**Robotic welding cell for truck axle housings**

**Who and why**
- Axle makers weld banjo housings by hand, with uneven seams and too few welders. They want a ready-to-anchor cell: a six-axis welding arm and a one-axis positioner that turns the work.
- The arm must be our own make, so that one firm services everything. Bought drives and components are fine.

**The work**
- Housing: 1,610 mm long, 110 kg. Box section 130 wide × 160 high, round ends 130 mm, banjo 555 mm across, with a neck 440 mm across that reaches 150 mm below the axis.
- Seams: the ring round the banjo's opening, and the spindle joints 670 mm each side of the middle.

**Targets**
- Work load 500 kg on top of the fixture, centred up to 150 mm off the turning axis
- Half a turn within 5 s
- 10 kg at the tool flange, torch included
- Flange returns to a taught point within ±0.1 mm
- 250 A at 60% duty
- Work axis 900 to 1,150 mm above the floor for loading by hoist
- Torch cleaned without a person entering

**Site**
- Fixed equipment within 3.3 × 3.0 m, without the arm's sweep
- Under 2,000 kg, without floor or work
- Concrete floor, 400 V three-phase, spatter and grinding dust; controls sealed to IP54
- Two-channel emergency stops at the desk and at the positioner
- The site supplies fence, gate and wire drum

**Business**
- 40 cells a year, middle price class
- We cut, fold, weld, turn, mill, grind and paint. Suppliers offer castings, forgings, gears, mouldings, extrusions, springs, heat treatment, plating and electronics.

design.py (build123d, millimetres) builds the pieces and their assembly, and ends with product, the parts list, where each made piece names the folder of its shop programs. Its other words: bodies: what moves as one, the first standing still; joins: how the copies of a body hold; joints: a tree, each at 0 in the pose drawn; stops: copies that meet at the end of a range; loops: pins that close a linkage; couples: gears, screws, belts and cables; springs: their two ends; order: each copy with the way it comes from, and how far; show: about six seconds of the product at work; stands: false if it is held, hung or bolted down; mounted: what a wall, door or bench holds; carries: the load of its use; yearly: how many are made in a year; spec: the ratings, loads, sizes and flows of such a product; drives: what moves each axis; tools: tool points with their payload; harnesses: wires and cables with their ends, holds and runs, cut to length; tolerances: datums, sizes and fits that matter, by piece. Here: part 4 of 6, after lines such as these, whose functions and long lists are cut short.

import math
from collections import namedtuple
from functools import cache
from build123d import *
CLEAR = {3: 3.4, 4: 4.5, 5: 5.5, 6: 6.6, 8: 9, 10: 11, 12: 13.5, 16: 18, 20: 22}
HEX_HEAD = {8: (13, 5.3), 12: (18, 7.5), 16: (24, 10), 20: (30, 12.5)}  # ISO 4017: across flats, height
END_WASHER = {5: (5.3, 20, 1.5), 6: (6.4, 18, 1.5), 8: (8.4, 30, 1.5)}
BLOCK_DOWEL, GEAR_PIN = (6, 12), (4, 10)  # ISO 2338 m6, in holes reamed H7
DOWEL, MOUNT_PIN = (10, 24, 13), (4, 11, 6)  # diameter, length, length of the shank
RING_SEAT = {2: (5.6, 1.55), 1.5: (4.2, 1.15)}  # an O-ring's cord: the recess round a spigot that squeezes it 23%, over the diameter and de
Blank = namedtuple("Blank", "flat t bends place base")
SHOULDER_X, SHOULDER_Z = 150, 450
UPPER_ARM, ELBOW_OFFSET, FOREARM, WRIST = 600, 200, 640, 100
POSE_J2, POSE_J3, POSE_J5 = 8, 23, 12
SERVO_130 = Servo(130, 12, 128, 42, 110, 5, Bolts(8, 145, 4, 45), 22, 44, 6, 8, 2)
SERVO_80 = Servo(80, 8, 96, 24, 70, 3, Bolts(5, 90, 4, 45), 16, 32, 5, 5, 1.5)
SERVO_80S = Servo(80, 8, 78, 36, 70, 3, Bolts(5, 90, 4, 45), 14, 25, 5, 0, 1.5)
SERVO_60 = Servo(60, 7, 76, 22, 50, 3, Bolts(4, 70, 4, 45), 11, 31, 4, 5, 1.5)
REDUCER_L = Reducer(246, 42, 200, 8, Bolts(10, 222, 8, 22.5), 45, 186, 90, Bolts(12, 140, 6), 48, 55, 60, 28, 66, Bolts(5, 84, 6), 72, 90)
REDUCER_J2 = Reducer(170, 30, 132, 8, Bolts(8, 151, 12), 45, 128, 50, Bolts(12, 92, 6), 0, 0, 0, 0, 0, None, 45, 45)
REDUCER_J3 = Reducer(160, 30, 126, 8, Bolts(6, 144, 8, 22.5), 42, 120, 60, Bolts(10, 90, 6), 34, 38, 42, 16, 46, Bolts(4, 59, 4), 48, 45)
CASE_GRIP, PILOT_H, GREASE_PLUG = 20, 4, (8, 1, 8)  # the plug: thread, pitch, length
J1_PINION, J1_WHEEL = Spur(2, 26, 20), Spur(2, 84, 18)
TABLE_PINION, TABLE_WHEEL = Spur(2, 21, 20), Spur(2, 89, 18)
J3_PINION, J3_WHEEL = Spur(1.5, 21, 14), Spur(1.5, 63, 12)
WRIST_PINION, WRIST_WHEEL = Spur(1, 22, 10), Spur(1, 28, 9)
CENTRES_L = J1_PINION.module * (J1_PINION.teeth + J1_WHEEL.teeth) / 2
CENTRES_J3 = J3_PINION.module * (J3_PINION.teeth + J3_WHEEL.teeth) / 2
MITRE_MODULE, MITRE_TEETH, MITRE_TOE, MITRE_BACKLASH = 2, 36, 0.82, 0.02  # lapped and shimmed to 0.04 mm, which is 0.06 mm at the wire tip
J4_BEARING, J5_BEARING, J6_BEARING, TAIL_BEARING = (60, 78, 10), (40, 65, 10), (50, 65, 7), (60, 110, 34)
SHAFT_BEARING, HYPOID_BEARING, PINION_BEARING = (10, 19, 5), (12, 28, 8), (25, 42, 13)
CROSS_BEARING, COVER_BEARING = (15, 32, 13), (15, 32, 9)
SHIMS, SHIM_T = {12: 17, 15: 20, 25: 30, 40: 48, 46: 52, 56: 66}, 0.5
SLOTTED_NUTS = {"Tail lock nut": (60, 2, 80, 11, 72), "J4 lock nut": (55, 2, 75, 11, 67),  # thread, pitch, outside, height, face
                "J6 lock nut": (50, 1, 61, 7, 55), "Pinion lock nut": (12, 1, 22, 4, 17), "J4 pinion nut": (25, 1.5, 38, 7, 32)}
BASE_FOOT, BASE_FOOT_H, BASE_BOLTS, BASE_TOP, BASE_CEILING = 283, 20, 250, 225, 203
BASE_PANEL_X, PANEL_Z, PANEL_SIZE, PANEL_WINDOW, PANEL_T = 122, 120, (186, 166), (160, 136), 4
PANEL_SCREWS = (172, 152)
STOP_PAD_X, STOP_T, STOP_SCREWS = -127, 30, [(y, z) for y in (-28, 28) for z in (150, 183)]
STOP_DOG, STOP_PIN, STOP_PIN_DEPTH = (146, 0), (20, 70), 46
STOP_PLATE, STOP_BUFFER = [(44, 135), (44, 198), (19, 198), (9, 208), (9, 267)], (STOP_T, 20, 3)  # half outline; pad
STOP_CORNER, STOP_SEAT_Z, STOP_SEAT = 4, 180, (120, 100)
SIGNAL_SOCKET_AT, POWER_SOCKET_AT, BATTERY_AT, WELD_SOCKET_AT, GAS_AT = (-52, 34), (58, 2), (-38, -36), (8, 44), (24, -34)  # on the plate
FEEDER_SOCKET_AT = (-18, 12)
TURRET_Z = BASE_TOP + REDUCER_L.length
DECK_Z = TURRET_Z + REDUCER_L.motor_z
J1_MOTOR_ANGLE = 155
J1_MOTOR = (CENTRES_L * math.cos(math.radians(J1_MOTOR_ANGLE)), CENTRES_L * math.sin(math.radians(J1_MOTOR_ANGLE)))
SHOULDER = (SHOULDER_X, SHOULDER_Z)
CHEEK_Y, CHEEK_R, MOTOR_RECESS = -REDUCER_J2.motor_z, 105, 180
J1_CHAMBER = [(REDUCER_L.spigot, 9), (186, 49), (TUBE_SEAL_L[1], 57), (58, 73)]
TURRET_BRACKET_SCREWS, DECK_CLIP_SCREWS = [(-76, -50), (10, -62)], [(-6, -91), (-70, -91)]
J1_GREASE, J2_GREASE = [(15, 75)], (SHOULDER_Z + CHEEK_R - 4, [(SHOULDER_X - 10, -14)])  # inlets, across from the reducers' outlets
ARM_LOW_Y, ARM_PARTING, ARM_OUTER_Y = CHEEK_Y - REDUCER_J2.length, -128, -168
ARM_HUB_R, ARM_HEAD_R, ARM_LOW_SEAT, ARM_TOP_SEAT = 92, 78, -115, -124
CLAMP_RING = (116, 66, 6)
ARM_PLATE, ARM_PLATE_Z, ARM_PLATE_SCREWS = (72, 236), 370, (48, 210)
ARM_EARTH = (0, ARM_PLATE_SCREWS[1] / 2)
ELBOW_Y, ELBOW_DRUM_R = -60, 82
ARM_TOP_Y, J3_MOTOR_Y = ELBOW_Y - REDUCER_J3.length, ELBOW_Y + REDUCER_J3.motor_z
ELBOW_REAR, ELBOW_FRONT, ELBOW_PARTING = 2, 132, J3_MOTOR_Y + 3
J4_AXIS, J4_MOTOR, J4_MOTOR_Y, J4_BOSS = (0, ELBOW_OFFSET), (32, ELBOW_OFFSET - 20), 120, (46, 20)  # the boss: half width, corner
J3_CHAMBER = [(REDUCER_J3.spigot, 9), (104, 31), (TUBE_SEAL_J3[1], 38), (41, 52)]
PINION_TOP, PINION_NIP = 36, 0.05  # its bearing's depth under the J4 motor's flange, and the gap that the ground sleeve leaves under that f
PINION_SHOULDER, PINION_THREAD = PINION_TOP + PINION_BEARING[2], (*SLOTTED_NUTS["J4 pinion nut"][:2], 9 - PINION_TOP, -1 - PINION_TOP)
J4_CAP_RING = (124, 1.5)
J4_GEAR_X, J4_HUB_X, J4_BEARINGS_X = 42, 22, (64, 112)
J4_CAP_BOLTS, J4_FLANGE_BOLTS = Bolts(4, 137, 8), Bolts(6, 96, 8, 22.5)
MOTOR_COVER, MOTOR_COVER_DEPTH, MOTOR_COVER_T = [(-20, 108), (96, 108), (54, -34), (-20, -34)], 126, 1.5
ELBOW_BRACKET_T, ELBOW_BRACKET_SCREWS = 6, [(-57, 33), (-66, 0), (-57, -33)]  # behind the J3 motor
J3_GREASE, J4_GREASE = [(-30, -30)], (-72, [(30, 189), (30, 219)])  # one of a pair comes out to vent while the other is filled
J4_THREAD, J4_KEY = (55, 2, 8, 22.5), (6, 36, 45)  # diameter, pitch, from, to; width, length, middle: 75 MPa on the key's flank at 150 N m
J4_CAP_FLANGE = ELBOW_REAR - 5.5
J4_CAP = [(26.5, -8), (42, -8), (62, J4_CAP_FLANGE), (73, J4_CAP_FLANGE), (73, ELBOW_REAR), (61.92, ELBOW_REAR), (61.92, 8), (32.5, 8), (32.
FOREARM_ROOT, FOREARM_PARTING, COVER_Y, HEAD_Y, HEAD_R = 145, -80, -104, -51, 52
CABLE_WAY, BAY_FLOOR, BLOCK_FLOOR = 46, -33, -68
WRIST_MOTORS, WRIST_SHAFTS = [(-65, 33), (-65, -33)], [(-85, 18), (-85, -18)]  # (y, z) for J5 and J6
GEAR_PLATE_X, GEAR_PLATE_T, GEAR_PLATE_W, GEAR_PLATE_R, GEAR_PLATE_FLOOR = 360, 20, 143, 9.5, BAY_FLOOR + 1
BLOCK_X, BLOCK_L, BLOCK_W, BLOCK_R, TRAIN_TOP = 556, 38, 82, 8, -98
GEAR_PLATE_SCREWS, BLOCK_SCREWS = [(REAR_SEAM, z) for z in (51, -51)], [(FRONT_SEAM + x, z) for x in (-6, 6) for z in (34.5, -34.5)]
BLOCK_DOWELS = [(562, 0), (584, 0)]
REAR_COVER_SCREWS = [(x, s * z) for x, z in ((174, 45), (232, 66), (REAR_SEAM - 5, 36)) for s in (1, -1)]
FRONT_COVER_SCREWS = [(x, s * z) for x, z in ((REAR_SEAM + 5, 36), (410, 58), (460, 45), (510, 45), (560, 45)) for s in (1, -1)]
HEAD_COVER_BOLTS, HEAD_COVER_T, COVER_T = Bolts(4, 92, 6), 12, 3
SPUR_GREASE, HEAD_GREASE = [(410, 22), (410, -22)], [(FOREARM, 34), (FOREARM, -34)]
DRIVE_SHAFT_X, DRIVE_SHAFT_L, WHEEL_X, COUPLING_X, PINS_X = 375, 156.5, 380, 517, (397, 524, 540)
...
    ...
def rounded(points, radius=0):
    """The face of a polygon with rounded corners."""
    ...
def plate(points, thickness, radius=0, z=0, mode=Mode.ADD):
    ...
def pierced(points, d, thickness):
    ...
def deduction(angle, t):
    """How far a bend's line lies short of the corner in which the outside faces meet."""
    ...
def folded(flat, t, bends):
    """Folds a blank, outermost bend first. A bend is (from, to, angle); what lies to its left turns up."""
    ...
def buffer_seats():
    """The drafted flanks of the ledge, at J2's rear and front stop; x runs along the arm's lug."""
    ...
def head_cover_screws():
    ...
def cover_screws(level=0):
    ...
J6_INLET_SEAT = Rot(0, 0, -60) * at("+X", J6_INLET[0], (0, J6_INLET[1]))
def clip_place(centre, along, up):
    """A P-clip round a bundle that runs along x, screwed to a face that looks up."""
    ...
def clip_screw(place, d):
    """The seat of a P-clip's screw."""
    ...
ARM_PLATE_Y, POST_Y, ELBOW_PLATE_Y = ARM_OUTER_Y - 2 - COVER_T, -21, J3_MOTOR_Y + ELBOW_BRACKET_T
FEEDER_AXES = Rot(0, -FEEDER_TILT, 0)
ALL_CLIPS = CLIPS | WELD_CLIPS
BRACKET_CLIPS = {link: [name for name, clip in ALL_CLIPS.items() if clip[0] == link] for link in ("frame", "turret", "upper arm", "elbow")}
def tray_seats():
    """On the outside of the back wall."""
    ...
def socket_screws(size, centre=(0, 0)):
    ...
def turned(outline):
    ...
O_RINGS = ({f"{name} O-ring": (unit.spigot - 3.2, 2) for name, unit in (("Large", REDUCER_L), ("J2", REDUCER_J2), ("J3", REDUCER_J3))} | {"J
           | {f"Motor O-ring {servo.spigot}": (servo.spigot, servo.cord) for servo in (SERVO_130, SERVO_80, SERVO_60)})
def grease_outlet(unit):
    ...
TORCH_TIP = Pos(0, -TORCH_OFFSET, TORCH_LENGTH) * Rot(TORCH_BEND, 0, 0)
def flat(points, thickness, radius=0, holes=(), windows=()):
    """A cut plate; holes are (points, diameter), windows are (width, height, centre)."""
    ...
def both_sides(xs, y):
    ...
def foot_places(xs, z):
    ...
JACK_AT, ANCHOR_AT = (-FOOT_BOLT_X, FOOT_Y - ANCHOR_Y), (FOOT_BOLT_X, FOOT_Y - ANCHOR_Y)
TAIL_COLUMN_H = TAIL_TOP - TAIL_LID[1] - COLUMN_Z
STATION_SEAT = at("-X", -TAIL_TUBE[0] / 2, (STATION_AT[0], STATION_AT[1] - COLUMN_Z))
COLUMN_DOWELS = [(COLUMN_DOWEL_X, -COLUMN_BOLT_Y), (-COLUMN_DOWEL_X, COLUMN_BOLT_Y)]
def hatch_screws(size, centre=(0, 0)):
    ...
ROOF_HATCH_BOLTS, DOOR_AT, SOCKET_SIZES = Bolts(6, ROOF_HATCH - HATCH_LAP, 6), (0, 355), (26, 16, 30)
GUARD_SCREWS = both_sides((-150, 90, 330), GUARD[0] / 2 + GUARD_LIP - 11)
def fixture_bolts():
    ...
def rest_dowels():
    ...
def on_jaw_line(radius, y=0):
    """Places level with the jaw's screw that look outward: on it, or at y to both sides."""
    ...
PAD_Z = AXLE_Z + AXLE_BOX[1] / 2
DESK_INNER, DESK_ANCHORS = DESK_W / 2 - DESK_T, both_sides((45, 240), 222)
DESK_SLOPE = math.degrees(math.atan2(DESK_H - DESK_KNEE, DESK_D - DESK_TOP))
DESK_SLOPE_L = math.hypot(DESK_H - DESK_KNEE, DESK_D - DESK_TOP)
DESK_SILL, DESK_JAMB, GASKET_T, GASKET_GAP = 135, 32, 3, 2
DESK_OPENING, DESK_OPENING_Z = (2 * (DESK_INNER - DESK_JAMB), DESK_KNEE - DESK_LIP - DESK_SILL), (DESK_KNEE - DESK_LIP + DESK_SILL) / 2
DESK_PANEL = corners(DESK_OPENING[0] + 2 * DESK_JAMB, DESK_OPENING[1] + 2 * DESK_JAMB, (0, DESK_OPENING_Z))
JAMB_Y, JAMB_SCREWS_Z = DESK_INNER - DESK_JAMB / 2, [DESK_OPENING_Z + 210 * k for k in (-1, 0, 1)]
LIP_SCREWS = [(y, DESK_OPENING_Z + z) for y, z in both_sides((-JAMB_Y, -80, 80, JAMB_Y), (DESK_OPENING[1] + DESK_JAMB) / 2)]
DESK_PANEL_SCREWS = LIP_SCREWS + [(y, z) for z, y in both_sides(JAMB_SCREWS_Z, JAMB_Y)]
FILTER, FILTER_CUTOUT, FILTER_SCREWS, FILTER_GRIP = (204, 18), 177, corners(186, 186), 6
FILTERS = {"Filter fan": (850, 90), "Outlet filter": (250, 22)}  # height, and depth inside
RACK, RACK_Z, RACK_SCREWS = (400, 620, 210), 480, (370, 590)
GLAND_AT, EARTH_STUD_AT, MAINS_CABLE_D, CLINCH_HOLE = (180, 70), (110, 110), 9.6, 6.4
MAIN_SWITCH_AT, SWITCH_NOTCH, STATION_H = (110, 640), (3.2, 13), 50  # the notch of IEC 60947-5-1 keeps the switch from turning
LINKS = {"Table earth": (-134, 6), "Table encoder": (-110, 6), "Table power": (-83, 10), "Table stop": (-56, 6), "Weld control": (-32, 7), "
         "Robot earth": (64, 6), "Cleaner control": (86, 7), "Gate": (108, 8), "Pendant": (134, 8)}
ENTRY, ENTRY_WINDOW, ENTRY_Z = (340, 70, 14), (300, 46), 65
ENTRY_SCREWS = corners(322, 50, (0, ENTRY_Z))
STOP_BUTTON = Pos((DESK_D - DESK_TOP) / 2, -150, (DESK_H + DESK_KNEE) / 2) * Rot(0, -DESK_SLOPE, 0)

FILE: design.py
def desk_strip(x0, x1, bends, place, base):
    lines = [((x, -side * DESK_W), (x, side * DESK_W), angle) for x, side, angle in bends]
    return Blank(rounded(corners(x1 - x0, 2 * DESK_INNER, ((x0 + x1) / 2, 0))), DESK_T, lines, place, (base, 0))


def desk_hood_blank():
    """Top, slope and upper lip."""
    first, second = deduction(DESK_SLOPE, DESK_T), deduction(90 - DESK_SLOPE, DESK_T)
    ridge = DESK_TOP - first
    knee = ridge + DESK_SLOPE_L - first - second
    return desk_strip(0, knee + DESK_LIP - second, [(knee, -1, 90 - DESK_SLOPE), (ridge, -1, DESK_SLOPE)], Pos(DESK_D, 0, DESK_H) * Rot(0, 180, 0), 50)


def desk_floor_blank():
    sill = deduction(90, DESK_T)
    blank = desk_strip(2 * sill - DESK_SILL, DESK_D, [(sill, 1, 90)], Location(), 100)
    return blank._replace(flat=blank.flat - rounded(corners(*ENTRY_WINDOW[::-1], (2 * sill - ENTRY_Z, 0)), 4))


def desk_sheet(blank, places, d):
    with BuildPart() as part:
        add(blank.place * folded(blank.flat, blank.t, blank.bends))
        drilled(on("-X", 0, LIP_SCREWS + ENTRY_SCREWS), CLINCH_HOLE, DESK_T)
        drilled(places, d, DESK_T)
    return part.part


def make_desk_hood():
    return desk_sheet(desk_hood_blank(), [STOP_BUTTON], 22.5)


def make_desk_floor():
    return desk_sheet(desk_floor_blank(), on("+Z", DESK_T, DESK_ANCHORS), CLEAR[12])


def make_desk_back():
    return flat(corners(2 * DESK_INNER, DESK_H - 2 * DESK_T, (0, DESK_H / 2)), DESK_T)


def make_desk_rail():
    return flat(corners(2 * DESK_INNER, 40), 8, 0, [([(side * RACK_SCREWS[0] / 2, 0) for side in (-1, 1)], 8)])


def make_desk_jamb():
    return flat(corners(DESK_JAMB, DESK_OPENING[1], (0, DESK_OPENING_Z)), DESK_T, 0, [([(0, z) for z in JAMB_SCREWS_Z], CLINCH_HOLE)])


def make_desk_gasket():
    return flat(DESK_PANEL, GASKET_T, 2, [(DESK_PANEL_SCREWS, CLEAR[6])], [(*DESK_OPENING, (0, DESK_OPENING_Z))])


def make_desk_panel():
    nuts = [(y, height + z) for height, _ in FILTERS.values() for y, z in FILTER_SCREWS]
    return flat(DESK_PANEL, DESK_T, 2, [(DESK_PANEL_SCREWS, CLEAR[5]), (nuts, CLINCH_HOLE)], [(FILTER_CUTOUT, FILTER_CUTOUT, (0, height)) for height, _ in FILTERS.values()])


def filter_unit(name):
    """A louvred frame over a fine filter mat; the fan behind the mat is drawn as its case."""
    side, height = FILTER
    with BuildPart() as part:
        plate(corners(side, side), height, 6)
        plate(corners(FILTER_CUTOUT - 1, FILTER_CUTOUT - 1), FILTERS[name][1], 12, -FILTERS[name][1])
        with Locations((0, 0, height)), GridLocations(0, 16, 1, 10):
            Box(164, 10, 16, mode=Mode.SUBTRACT)
        counterbored(on("+Z", FILTER_GRIP, FILTER_SCREWS), 5, FILTER_GRIP, height)
    return part.part


def make_cable_entry():
    """A split frame over the window in the desk's sill, whose rubber inserts grip and seal the link cables."""
    width, height, depth = ENTRY
    with BuildPart() as part:
        extrude(at("-X", 0, (0, ENTRY_Z)) * rounded(corners(width, height), 4), depth)
        drilled(on("-X", -depth, ENTRY_SCREWS), CLEAR[5], depth)
        for y, d in LINKS.values():
            drilled([at("-X", -depth, (y, ENTRY_Z))], d, depth)
    return part.part


def make_controller():
    with BuildPart() as part:
        plate(corners(*RACK[:2]), 3, 5)
        for y0, y1, depth in ((-275, -90, RACK[2]), (-80, 130, RACK[2] - 20), (140, 275, 150)):  # supply, amplifiers, processor and stop unit
            block((-170, 170), (y0, y1), (3, depth))
        pierced(corners(*RACK_SCREWS), CLEAR[8], 3)
    return part.part


def make_stop_button():
    return turned([(0, -20), (11, -20), (11, 0), (15, 0), (15, 12), (9, 14), (9, 20), (20, 20), (20, 28), (12, 33), (0, 33)])


def make_station_box():
    with BuildPart() as part:
        plate(corners(68, 68), STATION_H, 6)
        chamfer(part.edges().group_by(Axis.Z)[-1], 2)
        drilled([at("+Z", STATION_H)], 22, 20)
        counterbored(on("+Z", 4, STATION_SCREWS), 4, 4, STATION_H)
    return part.part


def make_switch_handle():
    with BuildPart() as part:
        revolved([(0, -20), (11, -20), (11, 0), (32, 0), (32, 4), (22, 6), (22, 14), (0, 14)])
        plate(corners(12, 48), 20, 4, 12)
        block((0, SWITCH_NOTCH[1] - 0.2), (-1.5, 1.5), (-DESK_T, 0))
    return part.part


def make_main_switch():
    with BuildPart() as part:
        block((-28, 28), (-30, 30), (-58, -DESK_T))
        drilled([at("+Z", 0)], 22, 20)
    return part.part


def make_stop_contacts():
    with BuildPart() as part:
        block((-20, 20), (-15, 15), (-48, -DESK_T))
        drilled([at("+Z", 0)], 22, 20)
    return part.part


# ================================================================ where the links stand
FLOOR = Pos(0, 0, SLAB[2])
ROBOT = FLOOR * Pos(*ROBOT_AT, PEDESTAL_H) * Rot(0, 0, -90)
LINK = {"frame": ROBOT, "turret": ROBOT}
LINK["upper arm"] = ROBOT * Pos(SHOULDER_X, 0, SHOULDER_Z) * Rot(0, POSE_J2, 0)
LINK["elbow"] = LINK["upper arm"] * Pos(0, 0, UPPER_ARM) * Rot(0, POSE_J3, 0)
LINK["forearm"] = LINK["elbow"] * Pos(0, 0, ELBOW_OFFSET)
LINK["wrist"] = LINK["forearm"] * Pos(FOREARM, 0, 0) * Rot(0, POSE_J5, 0)
ARM, ELBOW, FORE, HAND = (LINK[name] for name in ("upper arm", "elbow", "forearm", "wrist"))

# the axes, each along its z
J1 = ROBOT * Pos(0, 0, TURRET_Z)
J2 = ROBOT * at("+Y", CHEEK_Y, SHOULDER)
J3 = ELBOW * at("+Y", ELBOW_Y)
J2_CARRIER, J3_CARRIER = ARM * at("+Y", CHEEK_Y) * Rot(0, 0, 180), ARM * at("+Y", ELBOW_Y, (0, UPPER_ARM)) * Rot(0, 0, 180)
J4, J5, J6 = FORE * at("+X", 0), HAND * at("-Y", 0), HAND * at("+X", 0)
HEAD = FORE * at("-Y", 0, (FOREARM, 0))
TORCH = J6 * Pos(0, 0, WRIST)
FEEDER = ELBOW * FEEDER_AXES
TORCH_PLUG = FEEDER * at("+X", FEEDER_NOSE + 2, WIRE_LINE)
PANEL = ROBOT * at("+X", BASE_PANEL_X, (0, PANEL_Z))
PLUGS = {name: PANEL * Pos(*spot, PANEL_T) for name, spot in (("Power", POWER_SOCKET_AT), ("Signal", SIGNAL_SOCKET_AT), ("Weld", WELD_SOCKET_AT))}
HEADSTOCK = FLOOR * at("+X", HEAD_X, (0, AXIS_Z)) * Rot(0, 0, -90)
TAILSTOCK = FLOOR * at("+X", TAIL_X + TAIL_TUBE[0] / 2, (0, AXIS_Z))
TABLE_TOP = FLOOR * Pos(0, 0, TABLE_Z)
JAWS = [TABLE_TOP * Pos(0, 0, RING[2]) * Rot(0, 0, angle) for angle in JAW_ANGLES]
CLAMPS = {name: TABLE_TOP * Pos(side * MID_REST_X, CLAMP_POST_Y, CLAMP_POST[2]) for name, side in (("tail clamp", -1), ("head clamp", 1))}
DESK = FLOOR * Pos(*DESK_AT)
GLAND, EARTH_STUD = DESK * at("+Y", DESK_W / 2, GLAND_AT), DESK * at("-Y", DESK_W / 2, EARTH_STUD_AT)
MAIN_SWITCH, STATION = DESK * at("+Y", DESK_W / 2, MAIN_SWITCH_AT), FLOOR * Pos(TAIL_X, 0, COLUMN_Z) * STATION_SEAT
SOURCE_SOCKETS = FLOOR * Pos(*SOURCE_AT) * Pos(-SOURCE[0] / 2, 0)
FLIP = Rot(180, 0, 0)
MOTORS = {
    "J1": (SERVO_130, ROBOT * Pos(*J1_MOTOR, DECK_Z) * Rot(0, 0, 180)),
    "J2": (SERVO_130, J2 * Pos(0, 0, REDUCER_J2.motor_z) * Rot(0, 0, 90)),
    "J3": (SERVO_80, ELBOW * at("+Y", J3_MOTOR_Y, (0, CENTRES_J3)) * Rot(0, 0, 180)),
    "J4": (SERVO_80S, ELBOW * at("+Y", J4_MOTOR_Y + PINION_NIP, J4_MOTOR) * Rot(0, 0, 90)),
    "J5": (SERVO_60, FORE * at("-X", GEAR_PLATE_X, WRIST_MOTORS[0])),
    "J6": (SERVO_60, FORE * at("-X", GEAR_PLATE_X, WRIST_MOTORS[1]) * Rot(0, 0, 180)),
    "table": (SERVO_130, HEADSTOCK * Pos(CENTRES_L, 0, REDUCER_L.motor_z)),
}

# ================================================================ the order of assembly; each step places its copies and gives them their body
PLACES, BODIES, JOINS, SCREW_SIZES = {}, {"frame": []}, [], {}
SCREW_NAMES = {"ISO4762": "Cap screw", "ISO7380": "Button screw", "ISO10642": "Countersunk screw", "ISO4017": "Hex bolt"}


def up(z):
    return Pos(0, 0, z)


def point(place, *local):
    return [round(v, 3) for v in (place * Pos(*local)).position] if local else [round(v, 3) for v in place.position]


def way(place, *local):
    return [round(v, 6) for v in (place * Pos(*(local or (0, 0, 1)))).position - place.position]


def copy(piece, body, place):
    PLACES.setdefault(piece, []).append(place)
    name = f"{piece}-{len(PLACES[piece])}"
    BODIES.setdefault(body, []).append(name)
    return name


def last(piece):
    return f"{piece}-{len(PLACES[piece])}"


def step(names, axis, travel):
    """The copies come in along the z of axis, from its far side if travel is negative."""
    return {"put": names, "from": way(axis, 0, 0, math.copysign(1, travel)), "travel": abs(travel)}


def put(piece, body, places, travel=60, axis=None, **joins):
    """A step for each copy of a piece, with its joins: weld=[...], press=[...]."""
    steps = []
    for place in places if isinstance(places, list) else [places]:
        name = copy(piece, body, place)
        JOINS.extend([name, other, kind] for kind, others in joins.items() for other in others)
        steps.append(step([name], axis or place, travel))
    return steps


def screws(body, frame, seats, m, length, standard="ISO4762", room=2):
    """Screws in the arm and in the table's drive are set with thread locker, which also seals holes that reach grease."""
    piece = f"{SCREW_NAMES[standard]} M{m}x{length}"
    SCREW_SIZES[piece] = (standard, m, length)
    return [step([copy(piece, body, frame * seat) for seat in seats], frame * seats[0], length + room)]


def unit(parts, axis, travel):
    return [step([copy(*part) for part in parts], axis, travel)]


def bearing(name, outer, inner, place, travel, housing):
    steps = unit([(f"{name} outer ring", outer, place), (f"{name} inner ring", inner, place)], place, travel)
    JOINS.extend([last(f"{name} outer ring"), seat, "press"] for seat in housing)
    return steps


def locked(nut, body, face, travel):
    """A slotted nut that is run up to a face."""
    return put(nut, body, face * up(-SLOTTED_NUTS[nut][3]), -travel)


def tube_seal(piece, body, frame, chamber, travel, housing):
    """The seal on a reducer's cable tube, with its lip toward the grease."""
    return put(piece, body, frame * up(chamber[2][1]) * FLIP, travel, press=[housing])


def group(name, steps, axis, travel):
    return [{"group": name, "steps": steps}, step([f"@{name}"], axis, travel)]


def motor(joint, name, body, on_shaft=None, turn=0):
    """A servo is fitted with what sits on its shaft, and screwed to its seat."""
    servo, place = MOTORS[joint]
    rotor = place * Rot(0, 0, turn)
    steps = unit([(f"{name} motor", body, place), (f"{name} encoder", body, place), (f"{name} rotor", f"{joint} rotor", rotor)], place, 60)
    if servo.cord:
        steps += put(f"Motor O-ring {servo.spigot}", body, place * up(-RING_SEAT[servo.cord][1] / 2), -60)
    steps += on_shaft(rotor) if on_shaft else []
    MOTOR_COPIES[joint] = (last(f"{name} motor"), last(f"{name} encoder"))
    length = {8: 25, 5: 16, 4: 16}[servo.bolts.m]
    return group(f"{joint} motor", steps, place, 90) + screws(body, place, on("+Z", servo.flange, circle(servo.bolts)), servo.bolts.m, length)


def pinion(piece, joint):
    """A keyed pinion with its end washer and screw."""
    servo, body = MOTORS[joint][0], f"{joint} rotor"
    washer, size = ("Wrist washer", WRIST_WASHER) if servo is SERVO_60 else (f"End washer M{servo.end_screw}", END_WASHER[servo.end_screw])

    def fitted(rotor):
        end = rotor * up(-servo.shaft_l)
        return (put(piece, body, end, -50) + put(washer, body, end * FLIP, 20)
                + screws(body, end * FLIP, [up(size[2])], servo.end_screw, 2 * servo.end_screw, "ISO7380"))

    return fitted


def reducer(name, size, place, carrier_place, case_body, carrier_body, input_body):
    parts = [(f"{name} reducer case", case_body, place), (f"{name} reducer carrier", carrier_body, carrier_place)]
    parts += [(f"{name} reducer input", input_body, place)] if size.bore else []
    return unit(parts, place, -60) + put(f"{name} O-ring", case_body, place * up(4), 30)


def with_dowels(piece, body, place, *carriers):
    """A piece with a dowel pressed in for each carrier (reducer, place) that it is screwed to."""
    spots = [carrier * Pos(*dowel_spot(size), -size.length - DOWEL[2]) for size, carrier in carriers]
    return put(piece, body, place) + put("Dowel", body, spots, 20, press=[last(piece)])


def centre_gear_steps(piece, size, place, body):
    m, width = size.gear_bolts.m, (J3_WHEEL if size is REDUCER_J3 else J1_WHEEL).width
    return put(piece, body, place * up(size.gear_z)) + screws(body, place, on("+Z", size.gear_z + width - m - 1, circle(size.gear_bolts)), m, {5: 20, 4: 14}[m])


def case_screws(size, place, body):
    return screws(body, place, on("-Z", -CASE_GRIP, circle(size.case_bolts)), size.case_bolts.m, {10: 35, 8: 35, 6: 30}[size.case_bolts.m])


def clamp_steps(joint, size, seat, length):
    """The upper arm is screwed to a carrier through a steel ring."""
    return put(f"{joint} clamp ring", "upper arm", ARM * seat) + screws("upper arm", ARM * seat, on("+Z", CLAMP_RING[2], circle(size.out_bolts)), size.out_bolts.m, length)


def fit_clip(name, body, d, place, length, travel=8):
    steps = put(f"P-clip {d}", body, place, travel)
    HOLDS[name] = {"by": last(f"P-clip {d}"), "at": point(place), "along": way(place, 1, 0, 0)}
    return steps + screws(body, Location(), [clip_screw(place, d)], 6, length, "ISO7380")


def clips(names, length=14, t=BRACKET_T):
    """Their screws go through a bracket t thick into lock nuts, or without one into a casting."""
    steps = []
    for name in names:
        link, d, place = ALL_CLIPS[name]
        steps += fit_clip(name, link, d, LINK[link] * place, length)
        if t:
            steps += put("Lock nut M6", link, LINK[link] * clip_screw(place, d) * up(-2 - t) * FLIP, 12)
    return steps


def nipples(body, frame, seats):
    return put("Grease nipple", body, [frame * seat for seat in seats], 15)


def outlet_plug(size, place, body):
    return put("Grease plug", body, place * grease_outlet(size), 10)


def earth_point(name, body, seat, m, length):
    """A screw on a bare face, with a ring terminal under its head."""
    steps = screws(body, seat, [up(1)], m, length)
    EARTHS[name] = (steps[0]["put"][0], m, seat)
    return steps


def meshing(gear):
    """The turn that sets a gap of a pinion toward its -x."""
    return 180 / gear.teeth * (gear.teeth % 2 == 0)


HOLDS, MOTOR_COPIES, EARTHS = {}, {}, {}


# ---------------------------------------------------------------- positioner
def bed_steps():
    rails = [FLOOR * at("+X", BED_X0 + 5, (side * RAIL_Y, RAIL_Z + RAIL[1] / 2)) for side in (-1, 1)]
    across, deck_z = at("+Y", 0), BED_TOP - 19
    steps = put("Bed rail", "frame", rails[0])
    steps += put("Bed cross member", "frame", [FLOOR * at("+Y", RAIL[0] - BED_W / 2, (x, RAIL_Z + RAIL[1] / 2)) for x in CROSS_X], weld=["Bed rail-1", "Bed rail-2"])
    steps += put("Bed rail", "frame", rails[1], axis=across)
    for piece, k in (("Short deck", 2), ("Long deck", 3)):
        steps += put(piece, "frame", FLOOR * up(deck_z), weld=["Bed rail-1", "Bed rail-2", f"Bed cross member-{k}", f"Bed cross member-{k + 1}"])
    for k, side in enumerate((-1, 1)):
        rail = [f"Bed rail-{k + 1}"]
        steps += put("Rail cap", "frame", [rails[k] * FLIP, rails[k] * up(BED_X1 - BED_X0 - 10)], weld=rail)
        for piece, x in (("Tail seat", TAIL_FOOT_X), ("Head seat", HEAD_FOOT_X)):
            steps += put(piece, "frame", FLOOR * Pos(x, side * RAIL_Y, BED_TOP) * Rot(0, 0, 90 + 90 * side), weld=rail)
        for foot in foot_places(FEET_X, RAIL_Z - FOOT[2])[k * len(FEET_X):][:len(FEET_X)]:
            steps += put("Foot", "frame", FLOOR * foot, -30, weld=rail)
            steps += put("Foot gusset", "frame", FLOOR * foot * Location(Plane((6, FOOT_Y - BED_W / 2, FOOT[2]), x_dir=(0, -1, 0), z_dir=(-1, 0, 0))), weld=rail + [last("Foot")])
    pads = put("Floor pad", "frame", [FLOOR * place for place in foot_places(FEET_X[3:], 0)])
    pads += put("Packer pad", "frame", [FLOOR * place for place in foot_places(PACKERS_X, 0)])
    pads += put("Packer", "frame", [FLOOR * place for place in foot_places(PACKERS_X, PAD_T)])
    pads += screws("frame", FLOOR, [place * Pos(*spot) for place in foot_places(PACKERS_X, RAIL_Z) for spot in (ANCHOR_AT, JACK_AT)], 12, 80, "ISO4017")
    pads += put("Jack plate", "frame", [FLOOR * place * Pos(*JACK_AT) for place in foot_places(FEET_X[:3], 0)])
    jacks = []
    for xs, seat, length in ((FEET_X[:3], JACK_PLATE[2], 40), (FEET_X[3:], PAD_T, 50)):
        jacks += screws("frame", FLOOR, [place * Pos(*JACK_AT) for place in foot_places(xs, seat + length)], 12, length, "ISO4017")
    return (pads + group("bed", steps, FLOOR, 200) + jacks
            + screws("frame", FLOOR, [place * Pos(*ANCHOR_AT) for place in foot_places(FEET_X, RAIL_Z)], 12, 80, "ISO4017"))


def column_steps(name, frame, x, xs):
    """A column is set on its chocks, brought into line, bolted and dowelled."""
    foot = FLOOR * Pos(x, 0)
    steps = put(f"{name} chock", "frame", [foot * Pos(0, side * RAIL_Y, BED_TOP + SEAT_T) * Rot(0, 0, 90 + 90 * side) for side in (-1, 1)])
    steps += group(f"{name.lower()}stock", frame, FLOOR, 100) + screws("frame", foot, on("+Z", COLUMN_Z, both_sides(xs, COLUMN_BOLT_Y)), 12, 40)
    return steps + put("Long dowel", "frame", [foot * seat for seat in on("+Z", COLUMN_Z - LONG_DOWEL[1], COLUMN_DOWELS)], press=[f"{name} foot-1"])


def drop_plate_steps(side):
    """The drop plate of the tail (-1) or the head (1), centred on its faceplate by a plug."""
    end = FLOOR * Rot(0, 0, 90 - 90 * side)
    face = end * Location(Plane((FACEPLATE_X, 0, AXIS_Z), x_dir=(0, -1, 0), z_dir=(-1, 0, 0)))
    hanger = put("Drop plate", "table", face) + put("Ledge", "table", end * up(AXIS_Z - DROP_DOWN), axis=face, weld=[last("Drop plate")])
    plug = face * up(DROP_T + CENTRE_DISC[1] - CENTRE_PLUG[2][1])
    return (group(f"hanger {len(PLACES['Ledge'])}", hanger, face, 100) + put("Centre disc", "table", face * up(DROP_T)) + put("Centre plug", "table", plug)
            + screws("table", plug, on("+Z", 52, circle(PLUG_BOLTS)), 6, 25, room=40) + screws("table", face, on("+Z", DROP_T - 13, circle(DROP_BOLTS)), 12, 30, room=60))


def tailstock_steps():
    column, half = FLOOR * Pos(TAIL_X, 0, COLUMN_Z), TAIL_TUBE[0] / 2
    frame = put("Tail foot", "frame", FLOOR * Pos(TAIL_FOOT_X, 0, COLUMN_Z - COLUMN_FOOT_T)) + put("Tail column", "frame", column, weld=["Tail foot-1"])
    frame += put("Tail lid", "frame", column * up(TAIL_COLUMN_H), weld=["Tail column-1"])
    ribs = [column * Location(Plane((x - side * TAIL_GUSSET[2] / 2, side * half, 0), x_dir=(0, side, 0), z_dir=(side, 0, 0))) for side in (-1, 1) for x in (-97, 97)]
    frame += put("Tail gusset", "frame", ribs, 30, weld=["Tail column-1", "Tail foot-1"])
    spindle = put("Tail spindle", "table", TAILSTOCK) + put("Tail cap", "frame", TAILSTOCK, -80)
    spindle += bearing("Tail bearing", "frame", "table", TAILSTOCK * up(-24), -60, []) + put("Tail lock nut", "table", TAILSTOCK * up(-35), -30)
    spindle += put("Tail housing", "frame", TAILSTOCK, -70)
    face, lid = FLOOR * at("+X", -FACEPLATE_X, (0, AXIS_Z)), FLOOR * Pos(TAIL_X, 0, TAIL_TOP)
    return (column_steps("Tail", frame, TAIL_FOOT_X, TAIL_BOLTS_X) + put("Eye bolt", "frame", lid)
            + put("Zero pointer", "frame", lid, 20) + screws("frame", lid, on("+Z", POINTER_T, POINTER_SCREWS), 6, 14, "ISO7380")
            + group("tail spindle", spindle, TAILSTOCK, 80) + screws("frame", TAILSTOCK, on("+Z", 28, circle(TAIL_BOLTS)), 10, 40, room=60)
            + put("Tail faceplate", "table", face) + screws("table", face, on("+Z", -13, circle(SPINDLE_BOLTS)), 12, 30, room=40) + drop_plate_steps(-1))


HEAD_BOX = FLOOR * Pos(HEAD_X, 0, COLUMN_Z)
HEAD_SOCKET_PLACES = [HEAD_BOX * place for place in on("+Y", HEAD_W / 2, HEAD_SOCKETS)]

def headstock_steps():
    near, back, roof = HEAD_BOX * at("-Y", -HEAD_INNER / 2), HEAD_BOX * at("+X", HEAD_L - HEAD_T), HEAD_BOX * up(HEAD_H - HEAD_T)
    rise, run = HEAD_H - HEAD_T - HEAD_KNEE, HEAD_L - HEAD_T - HEAD_ROOF
    slope = HEAD_BOX * Location(Plane((HEAD_ROOF + run / 2, 0, HEAD_KNEE + rise / 2), x_dir=(0, 1, 0), z_dir=(rise, 0, run)))
    foot, sides = ["Head foot-1"], ["Head near side-1", "Head far side-1"]
    frame = put("Head foot", "frame", FLOOR * Pos(HEAD_FOOT_X, 0, COLUMN_Z - COLUMN_FOOT_T)) + put("Head wall", "frame", HEADSTOCK, weld=foot + sides)
    frame += put("Head near side", "frame", near, weld=foot) + put("Head far side", "frame", HEAD_BOX * at("-Y", HEAD_W / 2), -60, weld=foot)
    frame += put("Head back", "frame", back, weld=foot + sides) + put("Head roof", "frame", roof, weld=sides + ["Head wall-1"]) + put("Head slope", "frame", slope, weld=sides)
    frame += put("Lifting lug", "frame", [HEAD_BOX * at("-Y", side * LUG_Y + 7.5, (6, HEAD_H)) for side in (-1, 1)], axis=FLOOR, weld=["Head roof-1"])
    steps = column_steps("Head", frame, HEAD_FOOT_X, HEAD_BOLTS_X)

    drive = reducer("Large", REDUCER_L, HEADSTOCK, HEADSTOCK, "frame", "table", "table input") + centre_gear_steps("Table centre gear", REDUCER_L, HEADSTOCK, "table input")
    steps += group("table reducer", drive, HEADSTOCK, -90) + case_screws(REDUCER_L, HEADSTOCK, "frame")
    case = put("Gear case", "frame", HEADSTOCK) + tube_seal("Large tube seal", "frame", HEADSTOCK, J1_CHAMBER, 50, "Gear case-1")
    case += put("Large O-ring", "frame", HEADSTOCK * up(CASE_STEP - 1.2), -20)
    steps += group("gear case", case, HEADSTOCK, 60) + screws("frame", HEADSTOCK, on("+Z", CASE_TOP, GEAR_CASE_SCREWS), 8, 70)
    steps[-2] = {"put": ["@gear case"], "path": [[60, 0, 0], [0, 0, -300], [450, 0, 0]]}
    steps += nipples("frame", HEADSTOCK, on("+Z", REDUCER_L.motor_z, TABLE_GREASE))
    steps += motor("table", "Table", "frame", pinion("Table pinion", "table"), meshing(TABLE_PINION))
    steps[-2:] = [{"put": came["put"], "path": [[out, 0, 0], [0, 0, -200], [400, 0, 0]]} for came, out in zip(steps[-2:], (70, 200))]
    for spot in BRUSHES:
        place = HEADSTOCK * Pos(*spot)
        steps += put("Brush holder", "frame", place, -60, press=["Head wall-1"]) + put("Brush", "frame", place, 130) + put("Brush spring", "frame", place * up(BRUSH[2][1]), 105)
        steps += [{"put": [copy("Brush cap", "frame", place * up(WALL_BACK))], "path": [[60, 0, 0], [0, 0, -230], [0, -point(place)[1], 0], [450, 0, 0]]}]
        seats = on("+Z", WALL_BACK + BRUSH_CAP_GRIP, BRUSH_CAP_SCREWS)
        steps += put("End washer M6", "frame", [place * seat for seat in seats], 50)
        steps += screws("frame", place, [seat * up(END_WASHER[6][2]) for seat in seats], 6, 16, room=BRUSH_CAP[2])
        steps += put("Cable lug", "frame", place * up(BRUSH_END), 20) + screws("frame", place, [up(BRUSH_END + 3)], 8, 16)

    face = HEADSTOCK * up(FACEPLATE_X - HEAD_X) * FLIP
    slip = HEADSTOCK * up(FACEPLATE_X + FACEPLATE_T - HEAD_X)
    faceplate_steps = put("Head faceplate", "table", face) + put("Slip plate", "table", slip) + screws("table", slip, on("+Z", SLIP_PLATE[2], circle(SLIP_BOLTS)), 5, 16, "ISO10642")
    steps += group("head spacer", with_dowels("Head spacer", "table", HEADSTOCK, (REDUCER_L, HEADSTOCK)), HEADSTOCK, -40) + group("head faceplate", faceplate_steps, face, 60)
    steps += screws("table", face, on("+Z", -13, circle(REDUCER_L.out_bolts)), 12, 80)
    steps += put("Guard", "frame", HEADSTOCK * up(WALL_FACE), -150) + screws("frame", HEADSTOCK, on("-Z", WALL_FACE - GUARD_T, GUARD_SCREWS), 6, 12, "ISO7380")
    drain = HEADSTOCK * grease_outlet(REDUCER_L)
    steps += put("Drain pipe", "frame", drain, 100) + put("Grease plug", "frame", drain * up(DRAIN_PIPE_L), 15)
    for piece, place, d in zip(("Motor socket", "Encoder socket", "Return socket"), HEAD_SOCKET_PLACES, SOCKET_SIZES):
        steps += put(piece, "frame", place) + screws("frame", place, on("+Z", 4, corners(d + 8, d + 8)[::2]), 4, 12)
    steps += earth_point("headstock", "frame", HEAD_BOX * at("+Y", HEAD_W / 2, HEAD_EARTH), 8, 12)
    for name, (d, (x, z)) in HEAD_CLIPS.items():
        steps += fit_clip(name, "frame", d, HEAD_BOX * clip_place((x, (HEAD_INNER - d) / 2 - 2, z), (0, 0, -1), (0, -1, 0)), 12, 150)
    for piece, place, spots in (("Side hatch", near * Pos(*SIDE_HATCH_AT), hatch_screws(SIDE_HATCH)), ("Roof hatch", roof * Pos(ROOF_HATCH_X, 0), circle(ROOF_HATCH_BOLTS))):
        steps += put(piece, "frame", place * up(HEAD_T)) + put(f"{piece} frame", "frame", place * up(HEAD_T + HATCH_T))
        steps += screws("frame", place, on("+Z", HEAD_T + 2 * HATCH_T, spots), 6, 16, "ISO7380")
    for piece, place, spots in (("Slope hatch", slope, hatch_screws(SLOPE_HATCH)), ("Vented door", back * Pos(*DOOR_AT), hatch_screws(DOOR))):
        steps += put(piece, "frame", place * up(HEAD_T)) + screws("frame", place, on("+Z", HEAD_T + HATCH_T, spots), 6, 12, "ISO7380")
    return steps + drop_plate_steps(1)


def table_steps():
    middle = -TABLE[2] - TABLE_TUBE[1] / 2
    rails, pad_z = ["Table rail-1", "Table rail-2"], -TABLE[2] - TABLE_TUBE[1] - TABLE_PAD[2]
    steps = put("Table top", "table", TABLE_TOP * up(-TABLE[2]))
    steps += put("Table rail", "table", [TABLE_TOP * at("+X", TABLE_CAP_T - TABLE[0] / 2, (side * TABLE_RAIL_Y, middle)) for side in (-1, 1)], -60, FLOOR, weld=["Table top-1"])
    for rail, place in zip(rails, PLACES["Table rail"]):
        steps += put("Table rail cap", "table", [place * FLIP, place * up(TABLE[0] - 2 * TABLE_CAP_T)], weld=[rail])
    steps += put("Table cross member", "table", [TABLE_TOP * at("+Y", TABLE_TUBE[0] / 2 - TABLE_RAIL_Y, (x, middle)) for x in TABLE_CROSS_X], -120, FLOOR, weld=rails)
    steps += put("Table pad", "table", [TABLE_TOP * up(pad_z) * Rot(0, 0, turn) for turn in (0, 180)], -60, weld=rails)
    stations = [TABLE_TOP * Pos(side * MID_REST_X, 0) for side in (-1, 1)]
    steps += put("Centre ring", "table", TABLE_TOP) + put("Clamp post", "table", stations)
    steps += put("Long dowel", "table", [TABLE_TOP * seat for seat in on("+Z", -TABLE[2], rest_dowels())], press=["Table top-1"])
    steps += put("Rest chock", "table", [TABLE_TOP * Pos(side * END_REST_X, 0) for side in (-1, 1)])
    steps += put("End rest", "table", [TABLE_TOP * at("+X", side * END_REST_X) for side in (-1, 1)], axis=FLOOR)
    steps += put("Mid rest", "table", [station * at("+X", 0) for station in stations], axis=FLOOR)
    steps += screws("table", TABLE_TOP, on("-Z", -TABLE[2], fixture_bolts()), 12, 40)
    steps = put("Table chock", "table", [TABLE_TOP * up(pad_z - CHOCK_T) * Rot(0, 0, turn) for turn in (0, 180)]) + group("table", steps, FLOOR, 600)
    under = pad_z - CHOCK_T - LEDGE[2]
    steps += screws("table", TABLE_TOP, on("-Z", under, [(side * LEDGE_BOLT_X, y) for side in (-1, 1) for y in LEDGE_BOLTS_Y]), 12, 40)
    for k, side in enumerate((1, -1), 1):
        steps += put("Long dowel", "table", [TABLE_TOP * Pos(side * LEDGE_BOLT_X, y, under + 2) for y in LEDGE_DOWELS_Y], -60, press=[f"Ledge-{k}"])
    for k, jaw in enumerate(JAWS, 1):
        line, seat = jaw * at("+X", 0, (0, JAW_SCREW_Z)), JAW_APRON[1]
        slide = put("Jaw yoke", "table", jaw) + put("Jaw dowel", "table", [jaw * place for place in on_jaw_line(seat + JAW_YOKE[0] - JAW_GUIDE[1], JAW_GUIDE_Y)], -30, press=[last("Jaw yoke")])
        slide += put("Jaw block", "table", jaw) + screws("table", jaw, on_jaw_line(seat + YOKE_SCREW_GRIP, YOKE_SCREW_Y), 6, 25)
        slide += screws("table", jaw, on_jaw_line(seat + JAW_SCREW_GRIP), 12, 60) + put("Jaw spring", "table", line * up(RING[0] / 2), -50)
        steps += group(f"jaw {k}", slide, line, 60) + put("Shoulder screw", "table", jaw * Pos(HOLD_DOWN_R, 0))
    for station in stations:
        jacks = both_sides([0], JACK_Y)
        steps += put("Thin nut M16", "table", [station * seat for seat in on("+Z", REST_NOTCH[1], jacks)])
        steps += screws("table", station, on("+Z", AXLE_Z - AXLE_BOX[1] / 2 - HEX_HEAD[16][1], jacks), 16, 40, "ISO4017")
    steps += put("Axle housing", "table", TABLE_TOP * up(AXLE_Z), 400)
    for station, (name, clamp) in zip(stations, CLAMPS.items()):
        parts = [("Clamp base", "table", clamp), *[(f"Clamp {member}", f"{name} {member}", clamp) for member in ("bar", "link", "handle")]]
        toggle = unit(parts + [("Clamp spindle", f"{name} bar", clamp * Pos(0, CLAMP_SPINDLE_Y))], clamp, 60) + put("Clamp pad", f"{name} bar", station * up(PAD_Z), -30)
        steps += group(name, toggle, clamp, 60) + screws("table", clamp, on("+Z", CLAMP_FOOT[2], corners(*CLAMP_SCREWS)), 8, 20)
    return steps


# ---------------------------------------------------------------- arm
def wrist_steps():
    rear, front = J6_BEARINGS_Z
    flange = put("J6 housing", "wrist", J6) + bearing("J6 bearing", "wrist", "flange", J6 * up(rear), -30, ["J6 housing-1"]) + put("J6 spacer", "flange", J6 * up(rear + J6_BEARING[2]), 40)
    flange += bearing("J6 bearing", "wrist", "flange", J6 * up(front), 30, ["J6 housing-1"]) + put("J6 seal", "wrist", J6 * up(90) * FLIP, -20, press=["J6 housing-1"])
    flange += put("Tool flange", "flange", J6, 80) + locked("J6 lock nut", "flange", J6 * up(rear), 40) + put("Shim 46", "flange", J6 * up(J6_THREAD[2] - SHIM_T), -40)
    flange += put("Key 3x14", "flange", J6 * Pos(MITRE_SEAT, 0, MITRE_KEY[2]), 10, J6 * at("+X", 0))
    flange += put("Flange mitre gear", "flange", J6 * Rot(0, 0, 180 / MITRE_TEETH), -40, glue=["Tool flange-1"])
    seat = J5 * up(CROSS_BEARINGS_Z[0])
    shaft = put("Cross shaft", "cross shaft", J5, press=["Cross bearing inner ring-1"], glue=["Cover bearing inner ring-1"]) + put("Cross mitre gear", "cross shaft", J5, 90)
    shaft += put("Mitre pin", "cross shaft", [J5 * spot * up(39) for spot in PolarLocations(CROSS_PINS.pcd / 2, CROSS_PINS.count, CROSS_PINS.start)], -20, press=["Cross shaft-1"])
    shaft += put("Shim 15", "cross shaft", seat * up(-SHIM_T), 80) + bearing("Cross bearing", "wrist", "cross shaft", seat, 80, []) + put("Shim 15", "cross shaft", seat * up(CROSS_BEARING[2]), 70)
    shaft += put("Key 5x45", "cross shaft", J5 * Pos(CROSS_BEARING[0] / 2, 0, CROSS_KEY[2]), 10, J6)
    # both meshes push the cross bearing on to the hub's shoulder
    hub = put("J5 hub", "wrist", J5, glue=["Cross bearing outer ring-1"]) + group("cross shaft", shaft, J5, -80)
    body = put("Wrist body", "wrist", HAND) + put("J6 rear seal", "wrist", J6 * up(WRIST_FRONT - WRIST_FRONT_BORE[1][1]), 50, press=["Wrist body-1"])
    return (body + group("J5 hub", hub, J5, 40) + screws("wrist", J5, on("+Z", 45, HUB_SCREWS), 4, 10)
            + group("J6 spindle", flange, J6, 50) + screws("wrist", J6, on("+Z", 66, circle(J6_BOLTS)), 4, 16)
            + nipples("wrist", J6, [J6_INLET_SEAT, at("+X", J6_VENT[0], (0, J6_VENT[1]))]))


def wrist_train_steps():
    """Motors, spur gears, shafts and hypoid pinions are built on the bench and lowered into the forearm as one."""
    rear, front = put("Gear plate", "forearm", FORE), put("Pinion block", "forearm", FORE)
    pins = []
    for joint, centre, drive in zip(("J5", "J6"), WRIST_SHAFTS, WRIST_MOTORS):
        body, line = f"{joint} shaft", FORE * at("+X", 0, centre)
        toward = math.degrees(math.atan2(drive[1] - centre[1], drive[0] - centre[0]))
        line *= Rot(0, 0, math.remainder(toward, 360 / WRIST_WHEEL.teeth))
        shaft = put("Drive shaft", body, line * up(DRIVE_SHAFT_X))
        shaft += put("Wrist wheel", body, line * up(WHEEL_X), -40) + put("Coupling", body, line * up(COUPLING_X), 40)
        shaft += put("Cross pin", body, [line * at("-X", -SPRING_PIN.length / 2, (0, x)) for x in PINS_X[:2]], 20, press=[last("Drive shaft")])
        shaft += bearing("Shaft bearing", "forearm", body, line * up(DRIVE_SHAFT_X), -20, [])
        JOINS.append([last("Drive shaft"), last("Shaft bearing inner ring"), "glue"])
        rear += group(f"{joint} shaft", shaft, line, 30) + motor(joint, "Wrist", "forearm", pinion("Wrist pinion", joint), 180 / WRIST_PINION.teeth - toward)
        front += bearing("Hypoid bearing", "forearm", body, line * up(BLOCK_X), -20, ["Pinion block-1"]) + put("Hypoid spacer", body, line * up(BLOCK_X + HYPOID_BEARING[2]), 40)
        front += bearing("Hypoid bearing", "forearm", body, line * up(BLOCK_X + BLOCK_L - HYPOID_BEARING[2]), 20, ["Pinion block-1"])
        front += put("Shim 12", body, line * up(BLOCK_X + BLOCK_L), 20) + put(f"{joint} hypoid pinion", body, line, 70) + locked("Pinion lock nut", body, line * up(BLOCK_X), 30)
        pins += put("Cross pin", body, line * at("-X", -SPRING_PIN.length / 2, (0, PINS_X[2])), 20, press=[f"{joint} hypoid pinion-1"])
    return rear + group("pinion block", front, J4, 30) + pins


def forearm_steps():
    """The bulkheads and covers are bedded on sealant, and both gear chambers are filled with grease."""
    side = FORE * at("-Y", COVER_Y)
    steps = put("Forearm", "forearm", FORE) + put("J5 seal", "forearm", HEAD * up(-HEAD_Y), -20, press=["Forearm-1"])
    steps += bearing("J5 bearing", "forearm", "wrist", HEAD * up(57), 60, []) + put("J5 retainer", "forearm", HEAD * up(67))
    steps += screws("forearm", HEAD, on("+Z", 67 + RETAINER[2], circle(RETAINER_BOLTS)), 3, 8, "ISO10642")
    steps += group("wrist", wrist_steps(), J5, -70) + put("Gear pin", "wrist", [J5 * spot for spot in on("+Z", 64, circle(J5_RING_PINS))], press=["J5 hub-1"])
    steps += put("Shim 40", "wrist", J5 * up(67)) + put("J5 ring gear", "wrist", J5) + screws("wrist", J5, on("+Z", 74, circle(J5_RING_BOLTS)), 4, 12)
    steps += put("Block dowel", "forearm", [FORE * seat for seat in on("-Y", BLOCK_FLOOR + BLOCK_DOWEL[1] / 2, BLOCK_DOWELS)], press=["Forearm-1"])
    steps += group("wrist train", wrist_train_steps(), HEAD, 90)
    steps += screws("forearm", FORE, on("-Y", TRAIN_TOP, GEAR_PLATE_SCREWS), 5, 75) + screws("forearm", FORE, on("-Y", TRAIN_TOP, BLOCK_SCREWS), 5, 40)
    steps += put("J6 ring gear", "cross shaft", J5) + bearing("Cover bearing", "forearm", "cross shaft", J5 * up(CROSS_BEARINGS_Z[1]), 20, [])
    tip = J5 * up(CROSS_BEARINGS_Z[1] + COVER_BEARING[2])
    steps += put("End washer M5", "cross shaft", tip) + screws("cross shaft", tip, [up(END_WASHER[5][2])], 5, 10, "ISO7380")
    steps += put("Head cover", "forearm", side) + screws("forearm", side, on("+Z", 5, head_cover_screws()), 4, 12)
    steps += nipples("forearm", side, on("+Z", HEAD_COVER_T, HEAD_GREASE))
    return steps + put("J4 shaft", "forearm", J4, -30) + screws("forearm", J4, on("-Z", FOREARM_ROOT - 4.5, circle(J4_FLANGE_BOLTS)), 6, 16)


def elbow_steps():
    housing, toward_motor = ["Elbow housing-1"], J3 * Rot(0, 0, -90)
    steps = put("Elbow housing", "elbow", ELBOW) + bearing("J4 bearing", "elbow", "forearm", J4 * up(J4_BEARINGS_X[0]), -100, housing)
    steps += put("J4 spacer", "forearm", J4 * up(J4_BEARINGS_X[0] + J4_BEARING[2]), 70)
    steps += bearing("J4 bearing", "elbow", "forearm", J4 * up(J4_BEARINGS_X[1]), 40, housing) + put("J4 front seal", "elbow", J4 * up(ELBOW_FRONT) * FLIP, -30, press=housing)
    steps += group("forearm", forearm_steps(), J4, 200)
    steps += put("Shim 56", "forearm", J4 * up(J4_BEARINGS_X[0] - SHIM_T), -100)
    steps += [{"put": [copy("Key 6x36", "forearm", J4 * Pos(28, 0, J4_KEY[2]))], "path": [way(J4, 8, 0, 0), way(J4, 0, 0, -100)]}]
    steps += put("J4 ring gear", "forearm", J4 * up(J4_GEAR_X), -100) + locked("J4 lock nut", "forearm", J4 * up(J4_HUB_X), 80)
    cap = put("J4 cap", "elbow", J4) + put("J4 rear seal", "elbow", J4 * up(J4_CAP[-1][1]), 30, press=["J4 cap-1"])
    cap += put("J4 cap O-ring", "elbow", J4 * up(ELBOW_REAR + RING_SEAT[J4_CAP_RING[1]][1] / 2), 20)
    steps += group("J4 cap", cap, J4, -30) + screws("elbow", J4, on("-Z", J4_CAP_FLANGE, circle(J4_CAP_BOLTS)), 4, 14)
    seat = MOTORS["J4"][1]
    cartridge = put("J4 hypoid pinion", "J4 rotor", seat) + put("Shim 25", "J4 rotor", seat * up(-PINION_SHOULDER - SHIM_T), 50)
    cartridge += bearing("Pinion bearing", "elbow", "J4 rotor", seat * up(-PINION_SHOULDER), 50, []) + locked("J4 pinion nut", "J4 rotor", seat * up(-PINION_TOP) * FLIP, 35)
    steps += group("J4 pinion", cartridge, seat, 80) + put("Pinion sleeve", "elbow", seat * up(-PINION_TOP), 40) + motor("J4", "J4", "elbow")
    steps += tube_seal("J3 tube seal", "elbow", J3, J3_CHAMBER, 60, *housing)
    drive = reducer("J3", REDUCER_J3, toward_motor, J3_CARRIER, "elbow", "upper arm", "J3 input")
    drive += centre_gear_steps("J3 centre gear", REDUCER_J3, toward_motor, "J3 input")
    steps += group("J3 reducer", drive, J3, -70) + case_screws(REDUCER_J3, toward_motor, "elbow") + outlet_plug(REDUCER_J3, toward_motor, "elbow")
    steps += motor("J3", "J3", "elbow", pinion("J3 pinion", "J3"), 90 + meshing(J3_PINION))
    steps += nipples("elbow", ELBOW, on("+Y", J3_MOTOR_Y, J3_GREASE) + on("-Y", *J4_GREASE))
    feeder = put("Elbow bracket", "elbow", FEEDER * at("-Y", ELBOW_PLATE_Y)) + clips(BRACKET_CLIPS["elbow"], 16, ELBOW_BRACKET_T)
    feeder += group("wire feeder", put("Wire feeder", "elbow", FEEDER) + put("Torch plug", "elbow", TORCH_PLUG, 30), J3, -40)
    feeder += screws("elbow", FEEDER, on("+Y", ELBOW_PLATE_Y, FEEDER_SCREWS), 6, 16)
    return steps + group("feeder bracket", feeder, FEEDER, 120) + screws("elbow", ELBOW, on("+Y", ELBOW_PLATE_Y, ELBOW_BRACKET_SCREWS), 8, 20)


def panel_steps():
    outside, board = PANEL * up(PANEL_T), PANEL * Pos(*BOARD_AT, PANEL_T - STANDOFF_H) * Rot(0, 180, 0)
    steps = put("Connector plate", "frame", PANEL)
    steps += put("Standoff", "frame", [outside * Pos(*spot) * FLIP for spot in corners(*BOARD_SCREWS, BOARD_AT)], -20, press=["Connector plate-1"])
    steps += put("Encoder board", "frame", board, 30) + screws("frame", board, on("+Z", BOARD[2], corners(*BOARD_SCREWS)), 3, 6)
    steps += put("Feeder socket", "frame", outside * Pos(*FEEDER_SOCKET_AT)) + put("Feeder socket nut", "frame", PANEL * Pos(*FEEDER_SOCKET_AT) * FLIP, 20)
    for piece, size, centre in (("Signal socket", SIGNAL_SOCKET, SIGNAL_SOCKET_AT), ("Power socket", POWER_SOCKET, POWER_SOCKET_AT)):
        steps += put(piece, "frame", outside * Pos(*centre)) + screws("frame", outside, on("+Z", 4, socket_screws(size, centre)), 4, 8)
    steps += put("Battery box", "frame", outside) + screws("frame", outside, on("+Z", 4, BATTERY_SCREWS), 4, 8)
    steps += put("Weld socket", "frame", outside * Pos(*WELD_SOCKET_AT)) + put("Gland nut", "frame", PANEL * Pos(*WELD_SOCKET_AT) * FLIP, 20)
    return steps + put("Gas inlet", "frame", outside * Pos(*GAS_AT)) + put("Gas inlet nut", "frame", PANEL * Pos(*GAS_AT) * FLIP, 20)

def arm_steps():
    toward_motor = J1 * Rot(0, 0, J1_MOTOR_ANGLE)
    steps = put("Turret", "turret", ROBOT) + tube_seal("Large tube seal", "turret", J1, J1_CHAMBER, 80, "Turret-1")
    drive = reducer("Large", REDUCER_L, toward_motor, J1, "turret", "frame", "J1 input") + centre_gear_steps("J1 centre gear", REDUCER_L, toward_motor, "J1 input")
    steps += group("J1 reducer", drive, J1, -90) + case_screws(REDUCER_L, toward_motor, "turret") + outlet_plug(REDUCER_L, toward_motor, "turret")
    steps += group("base", with_dowels("Base", "frame", ROBOT, (REDUCER_L, J1)), ROBOT, -40) + screws("frame", ROBOT, on("-Z", BASE_CEILING, circle(REDUCER_L.out_bolts)), 12, 40)
    tooth, top = STOP_PLATE[-1]
    steps += put("Stop pin", "turret", ROBOT * at("-Z", TURRET_Z + STOP_PIN_DEPTH, STOP_DOG), press=["Turret-1"]) + put("Stop plate", "frame", ROBOT * at("+X", STOP_PAD_X - STOP_T), -30)
    steps += screws("frame", ROBOT, on("-X", STOP_PAD_X - STOP_T, STOP_SCREWS), 12, 45)
    flanks = [ROBOT * at(side, y, (STOP_PAD_X - STOP_T / 2, top - STOP_CORNER - STOP_BUFFER[1] / 2)) for side, y in (("+Y", tooth), ("-Y", -tooth))]
    steps += put("J1 buffer", "frame", flanks, 20, glue=["Stop plate-1"])
    steps += motor("J1", "Main", "turret", pinion("J1 pinion", "J1"), J1_MOTOR_ANGLE - 180 + meshing(J1_PINION)) + nipples("turret", ROBOT, on("+Z", DECK_Z, J1_GREASE) + on("+Z", *J2_GREASE))
    steps += group("turret bracket", put("Turret bracket", "turret", ROBOT) + clips(("turret", "weld turret", "shoulder", "weld shoulder")), ROBOT, 200)
    steps += screws("turret", ROBOT, on("+Z", DECK_Z + BRACKET_T, TURRET_BRACKET_SCREWS), 6, 12) + clips(("deck", "weld deck"), t=0)
    steps += group("J2 reducer", reducer("J2", REDUCER_J2, J2, J2_CARRIER, "turret", "upper arm", None), J2, -40) + case_screws(REDUCER_J2, J2, "turret")
    steps += outlet_plug(REDUCER_J2, J2, "turret") + put("J2 buffer", "turret", [ROBOT * seat for seat in buffer_seats()], 15, glue=["Turret-1"])
    steps += motor("J2", "Main", "turret", lambda rotor: put("J2 input gear", "J2 rotor", rotor * up(-REDUCER_J2.motor_z), -60) + screws("J2 rotor", J2, [at("-Z", -24)], 8, 40))
    link = with_dowels("Upper arm", "upper arm", ARM, (REDUCER_J2, J2_CARRIER), (REDUCER_J3, J3_CARRIER))
    steps += group("upper arm", link, J2, -60) + clamp_steps("J2", REDUCER_J2, at("-Y", ARM_LOW_SEAT), 50)
    steps += group("elbow", elbow_steps(), J3, 60) + clamp_steps("J3", REDUCER_J3, at("-Y", ARM_TOP_SEAT, (0, UPPER_ARM)), 45)
    cover = ARM * at("-Y", ARM_OUTER_Y - 2, (0, ARM_PLATE_Z))
    steps += put("Arm plate", "upper arm", cover) + earth_point("upper arm", "upper arm", cover * Pos(*ARM_EARTH, COVER_T), 6, 16) + clips(BRACKET_CLIPS["upper arm"], 16, 0)
    steps += group("base bracket", put("Base bracket", "frame", ROBOT) + clips(BRACKET_CLIPS["frame"]), ROBOT, -110) + screws("frame", ROBOT, tray_seats(), 5, 20, "ISO7380")
    steps += put("Lock nut M5", "frame", [ROBOT * seat * up(-BASE_WALL - BRACKET_T) * FLIP for seat in tray_seats()], 12)
    steps += group("connector plate", panel_steps(), PANEL, 160) + screws("frame", PANEL, on("+Z", PANEL_T, corners(*PANEL_SCREWS)), 5, 10)

    steps += put("Tool pin", "flange", TORCH * Pos(*TOOL_PIN_AT, -5), 20, press=["Tool flange-1"]) + put("Torch insulator", "flange", TORCH) + put("Torch adapter", "flange", TORCH)
    steps += put("Mount pin", "flange", TORCH * Pos(*MOUNT_PIN_AT, 34 - MOUNT_PIN[2]), 20, press=["Torch adapter-1"])
    seats = on("+Z", TOOL_SEAT, circle(TOOL_BOLTS))
    steps += put("Insulating bush", "flange", [TORCH * seat for seat in seats], 40) + screws("flange", TORCH, seats, 4, 25)
    torch = [(piece, "flange", TORCH) for piece in ("Collision mount", "Torch body", "Neck nut", "Torch neck")] + [(piece, "flange", TORCH * TORCH_TIP) for piece in ("Gas nozzle", "Contact tip")]
    steps += unit(torch, TORCH, 20) + screws("flange", TORCH, on("+Z", 50, circle(MOUNT_BOLTS)), 5, 25)
    side = FORE * at("-Y", COVER_Y)
    for piece, spots in (("Forearm shaft cover", FRONT_COVER_SCREWS), ("Forearm motor cover", REAR_COVER_SCREWS)):
        steps += put(piece, "forearm", side, 30) + screws("forearm", side, on("+Z", COVER_T, spots), 4, 10, "ISO7380")
    steps += nipples("forearm", side, on("+Z", COVER_T, SPUR_GREASE))
    return steps + put("Elbow motor cover", "elbow", ELBOW, 140, J3) + screws("elbow", ELBOW, cover_screws(MOTOR_COVER_T), 4, 10, "ISO7380")


def stand_steps(name, column, where, height, thickness):
    foot = FLOOR * Pos(*where)
    return (put(f"{name} foot", "frame", foot) + put(column, "frame", foot * up(thickness), weld=[f"{name} foot-1"])
            + put(f"{name} top", "frame", foot * up(height - thickness), weld=[f"{column}-1"]))
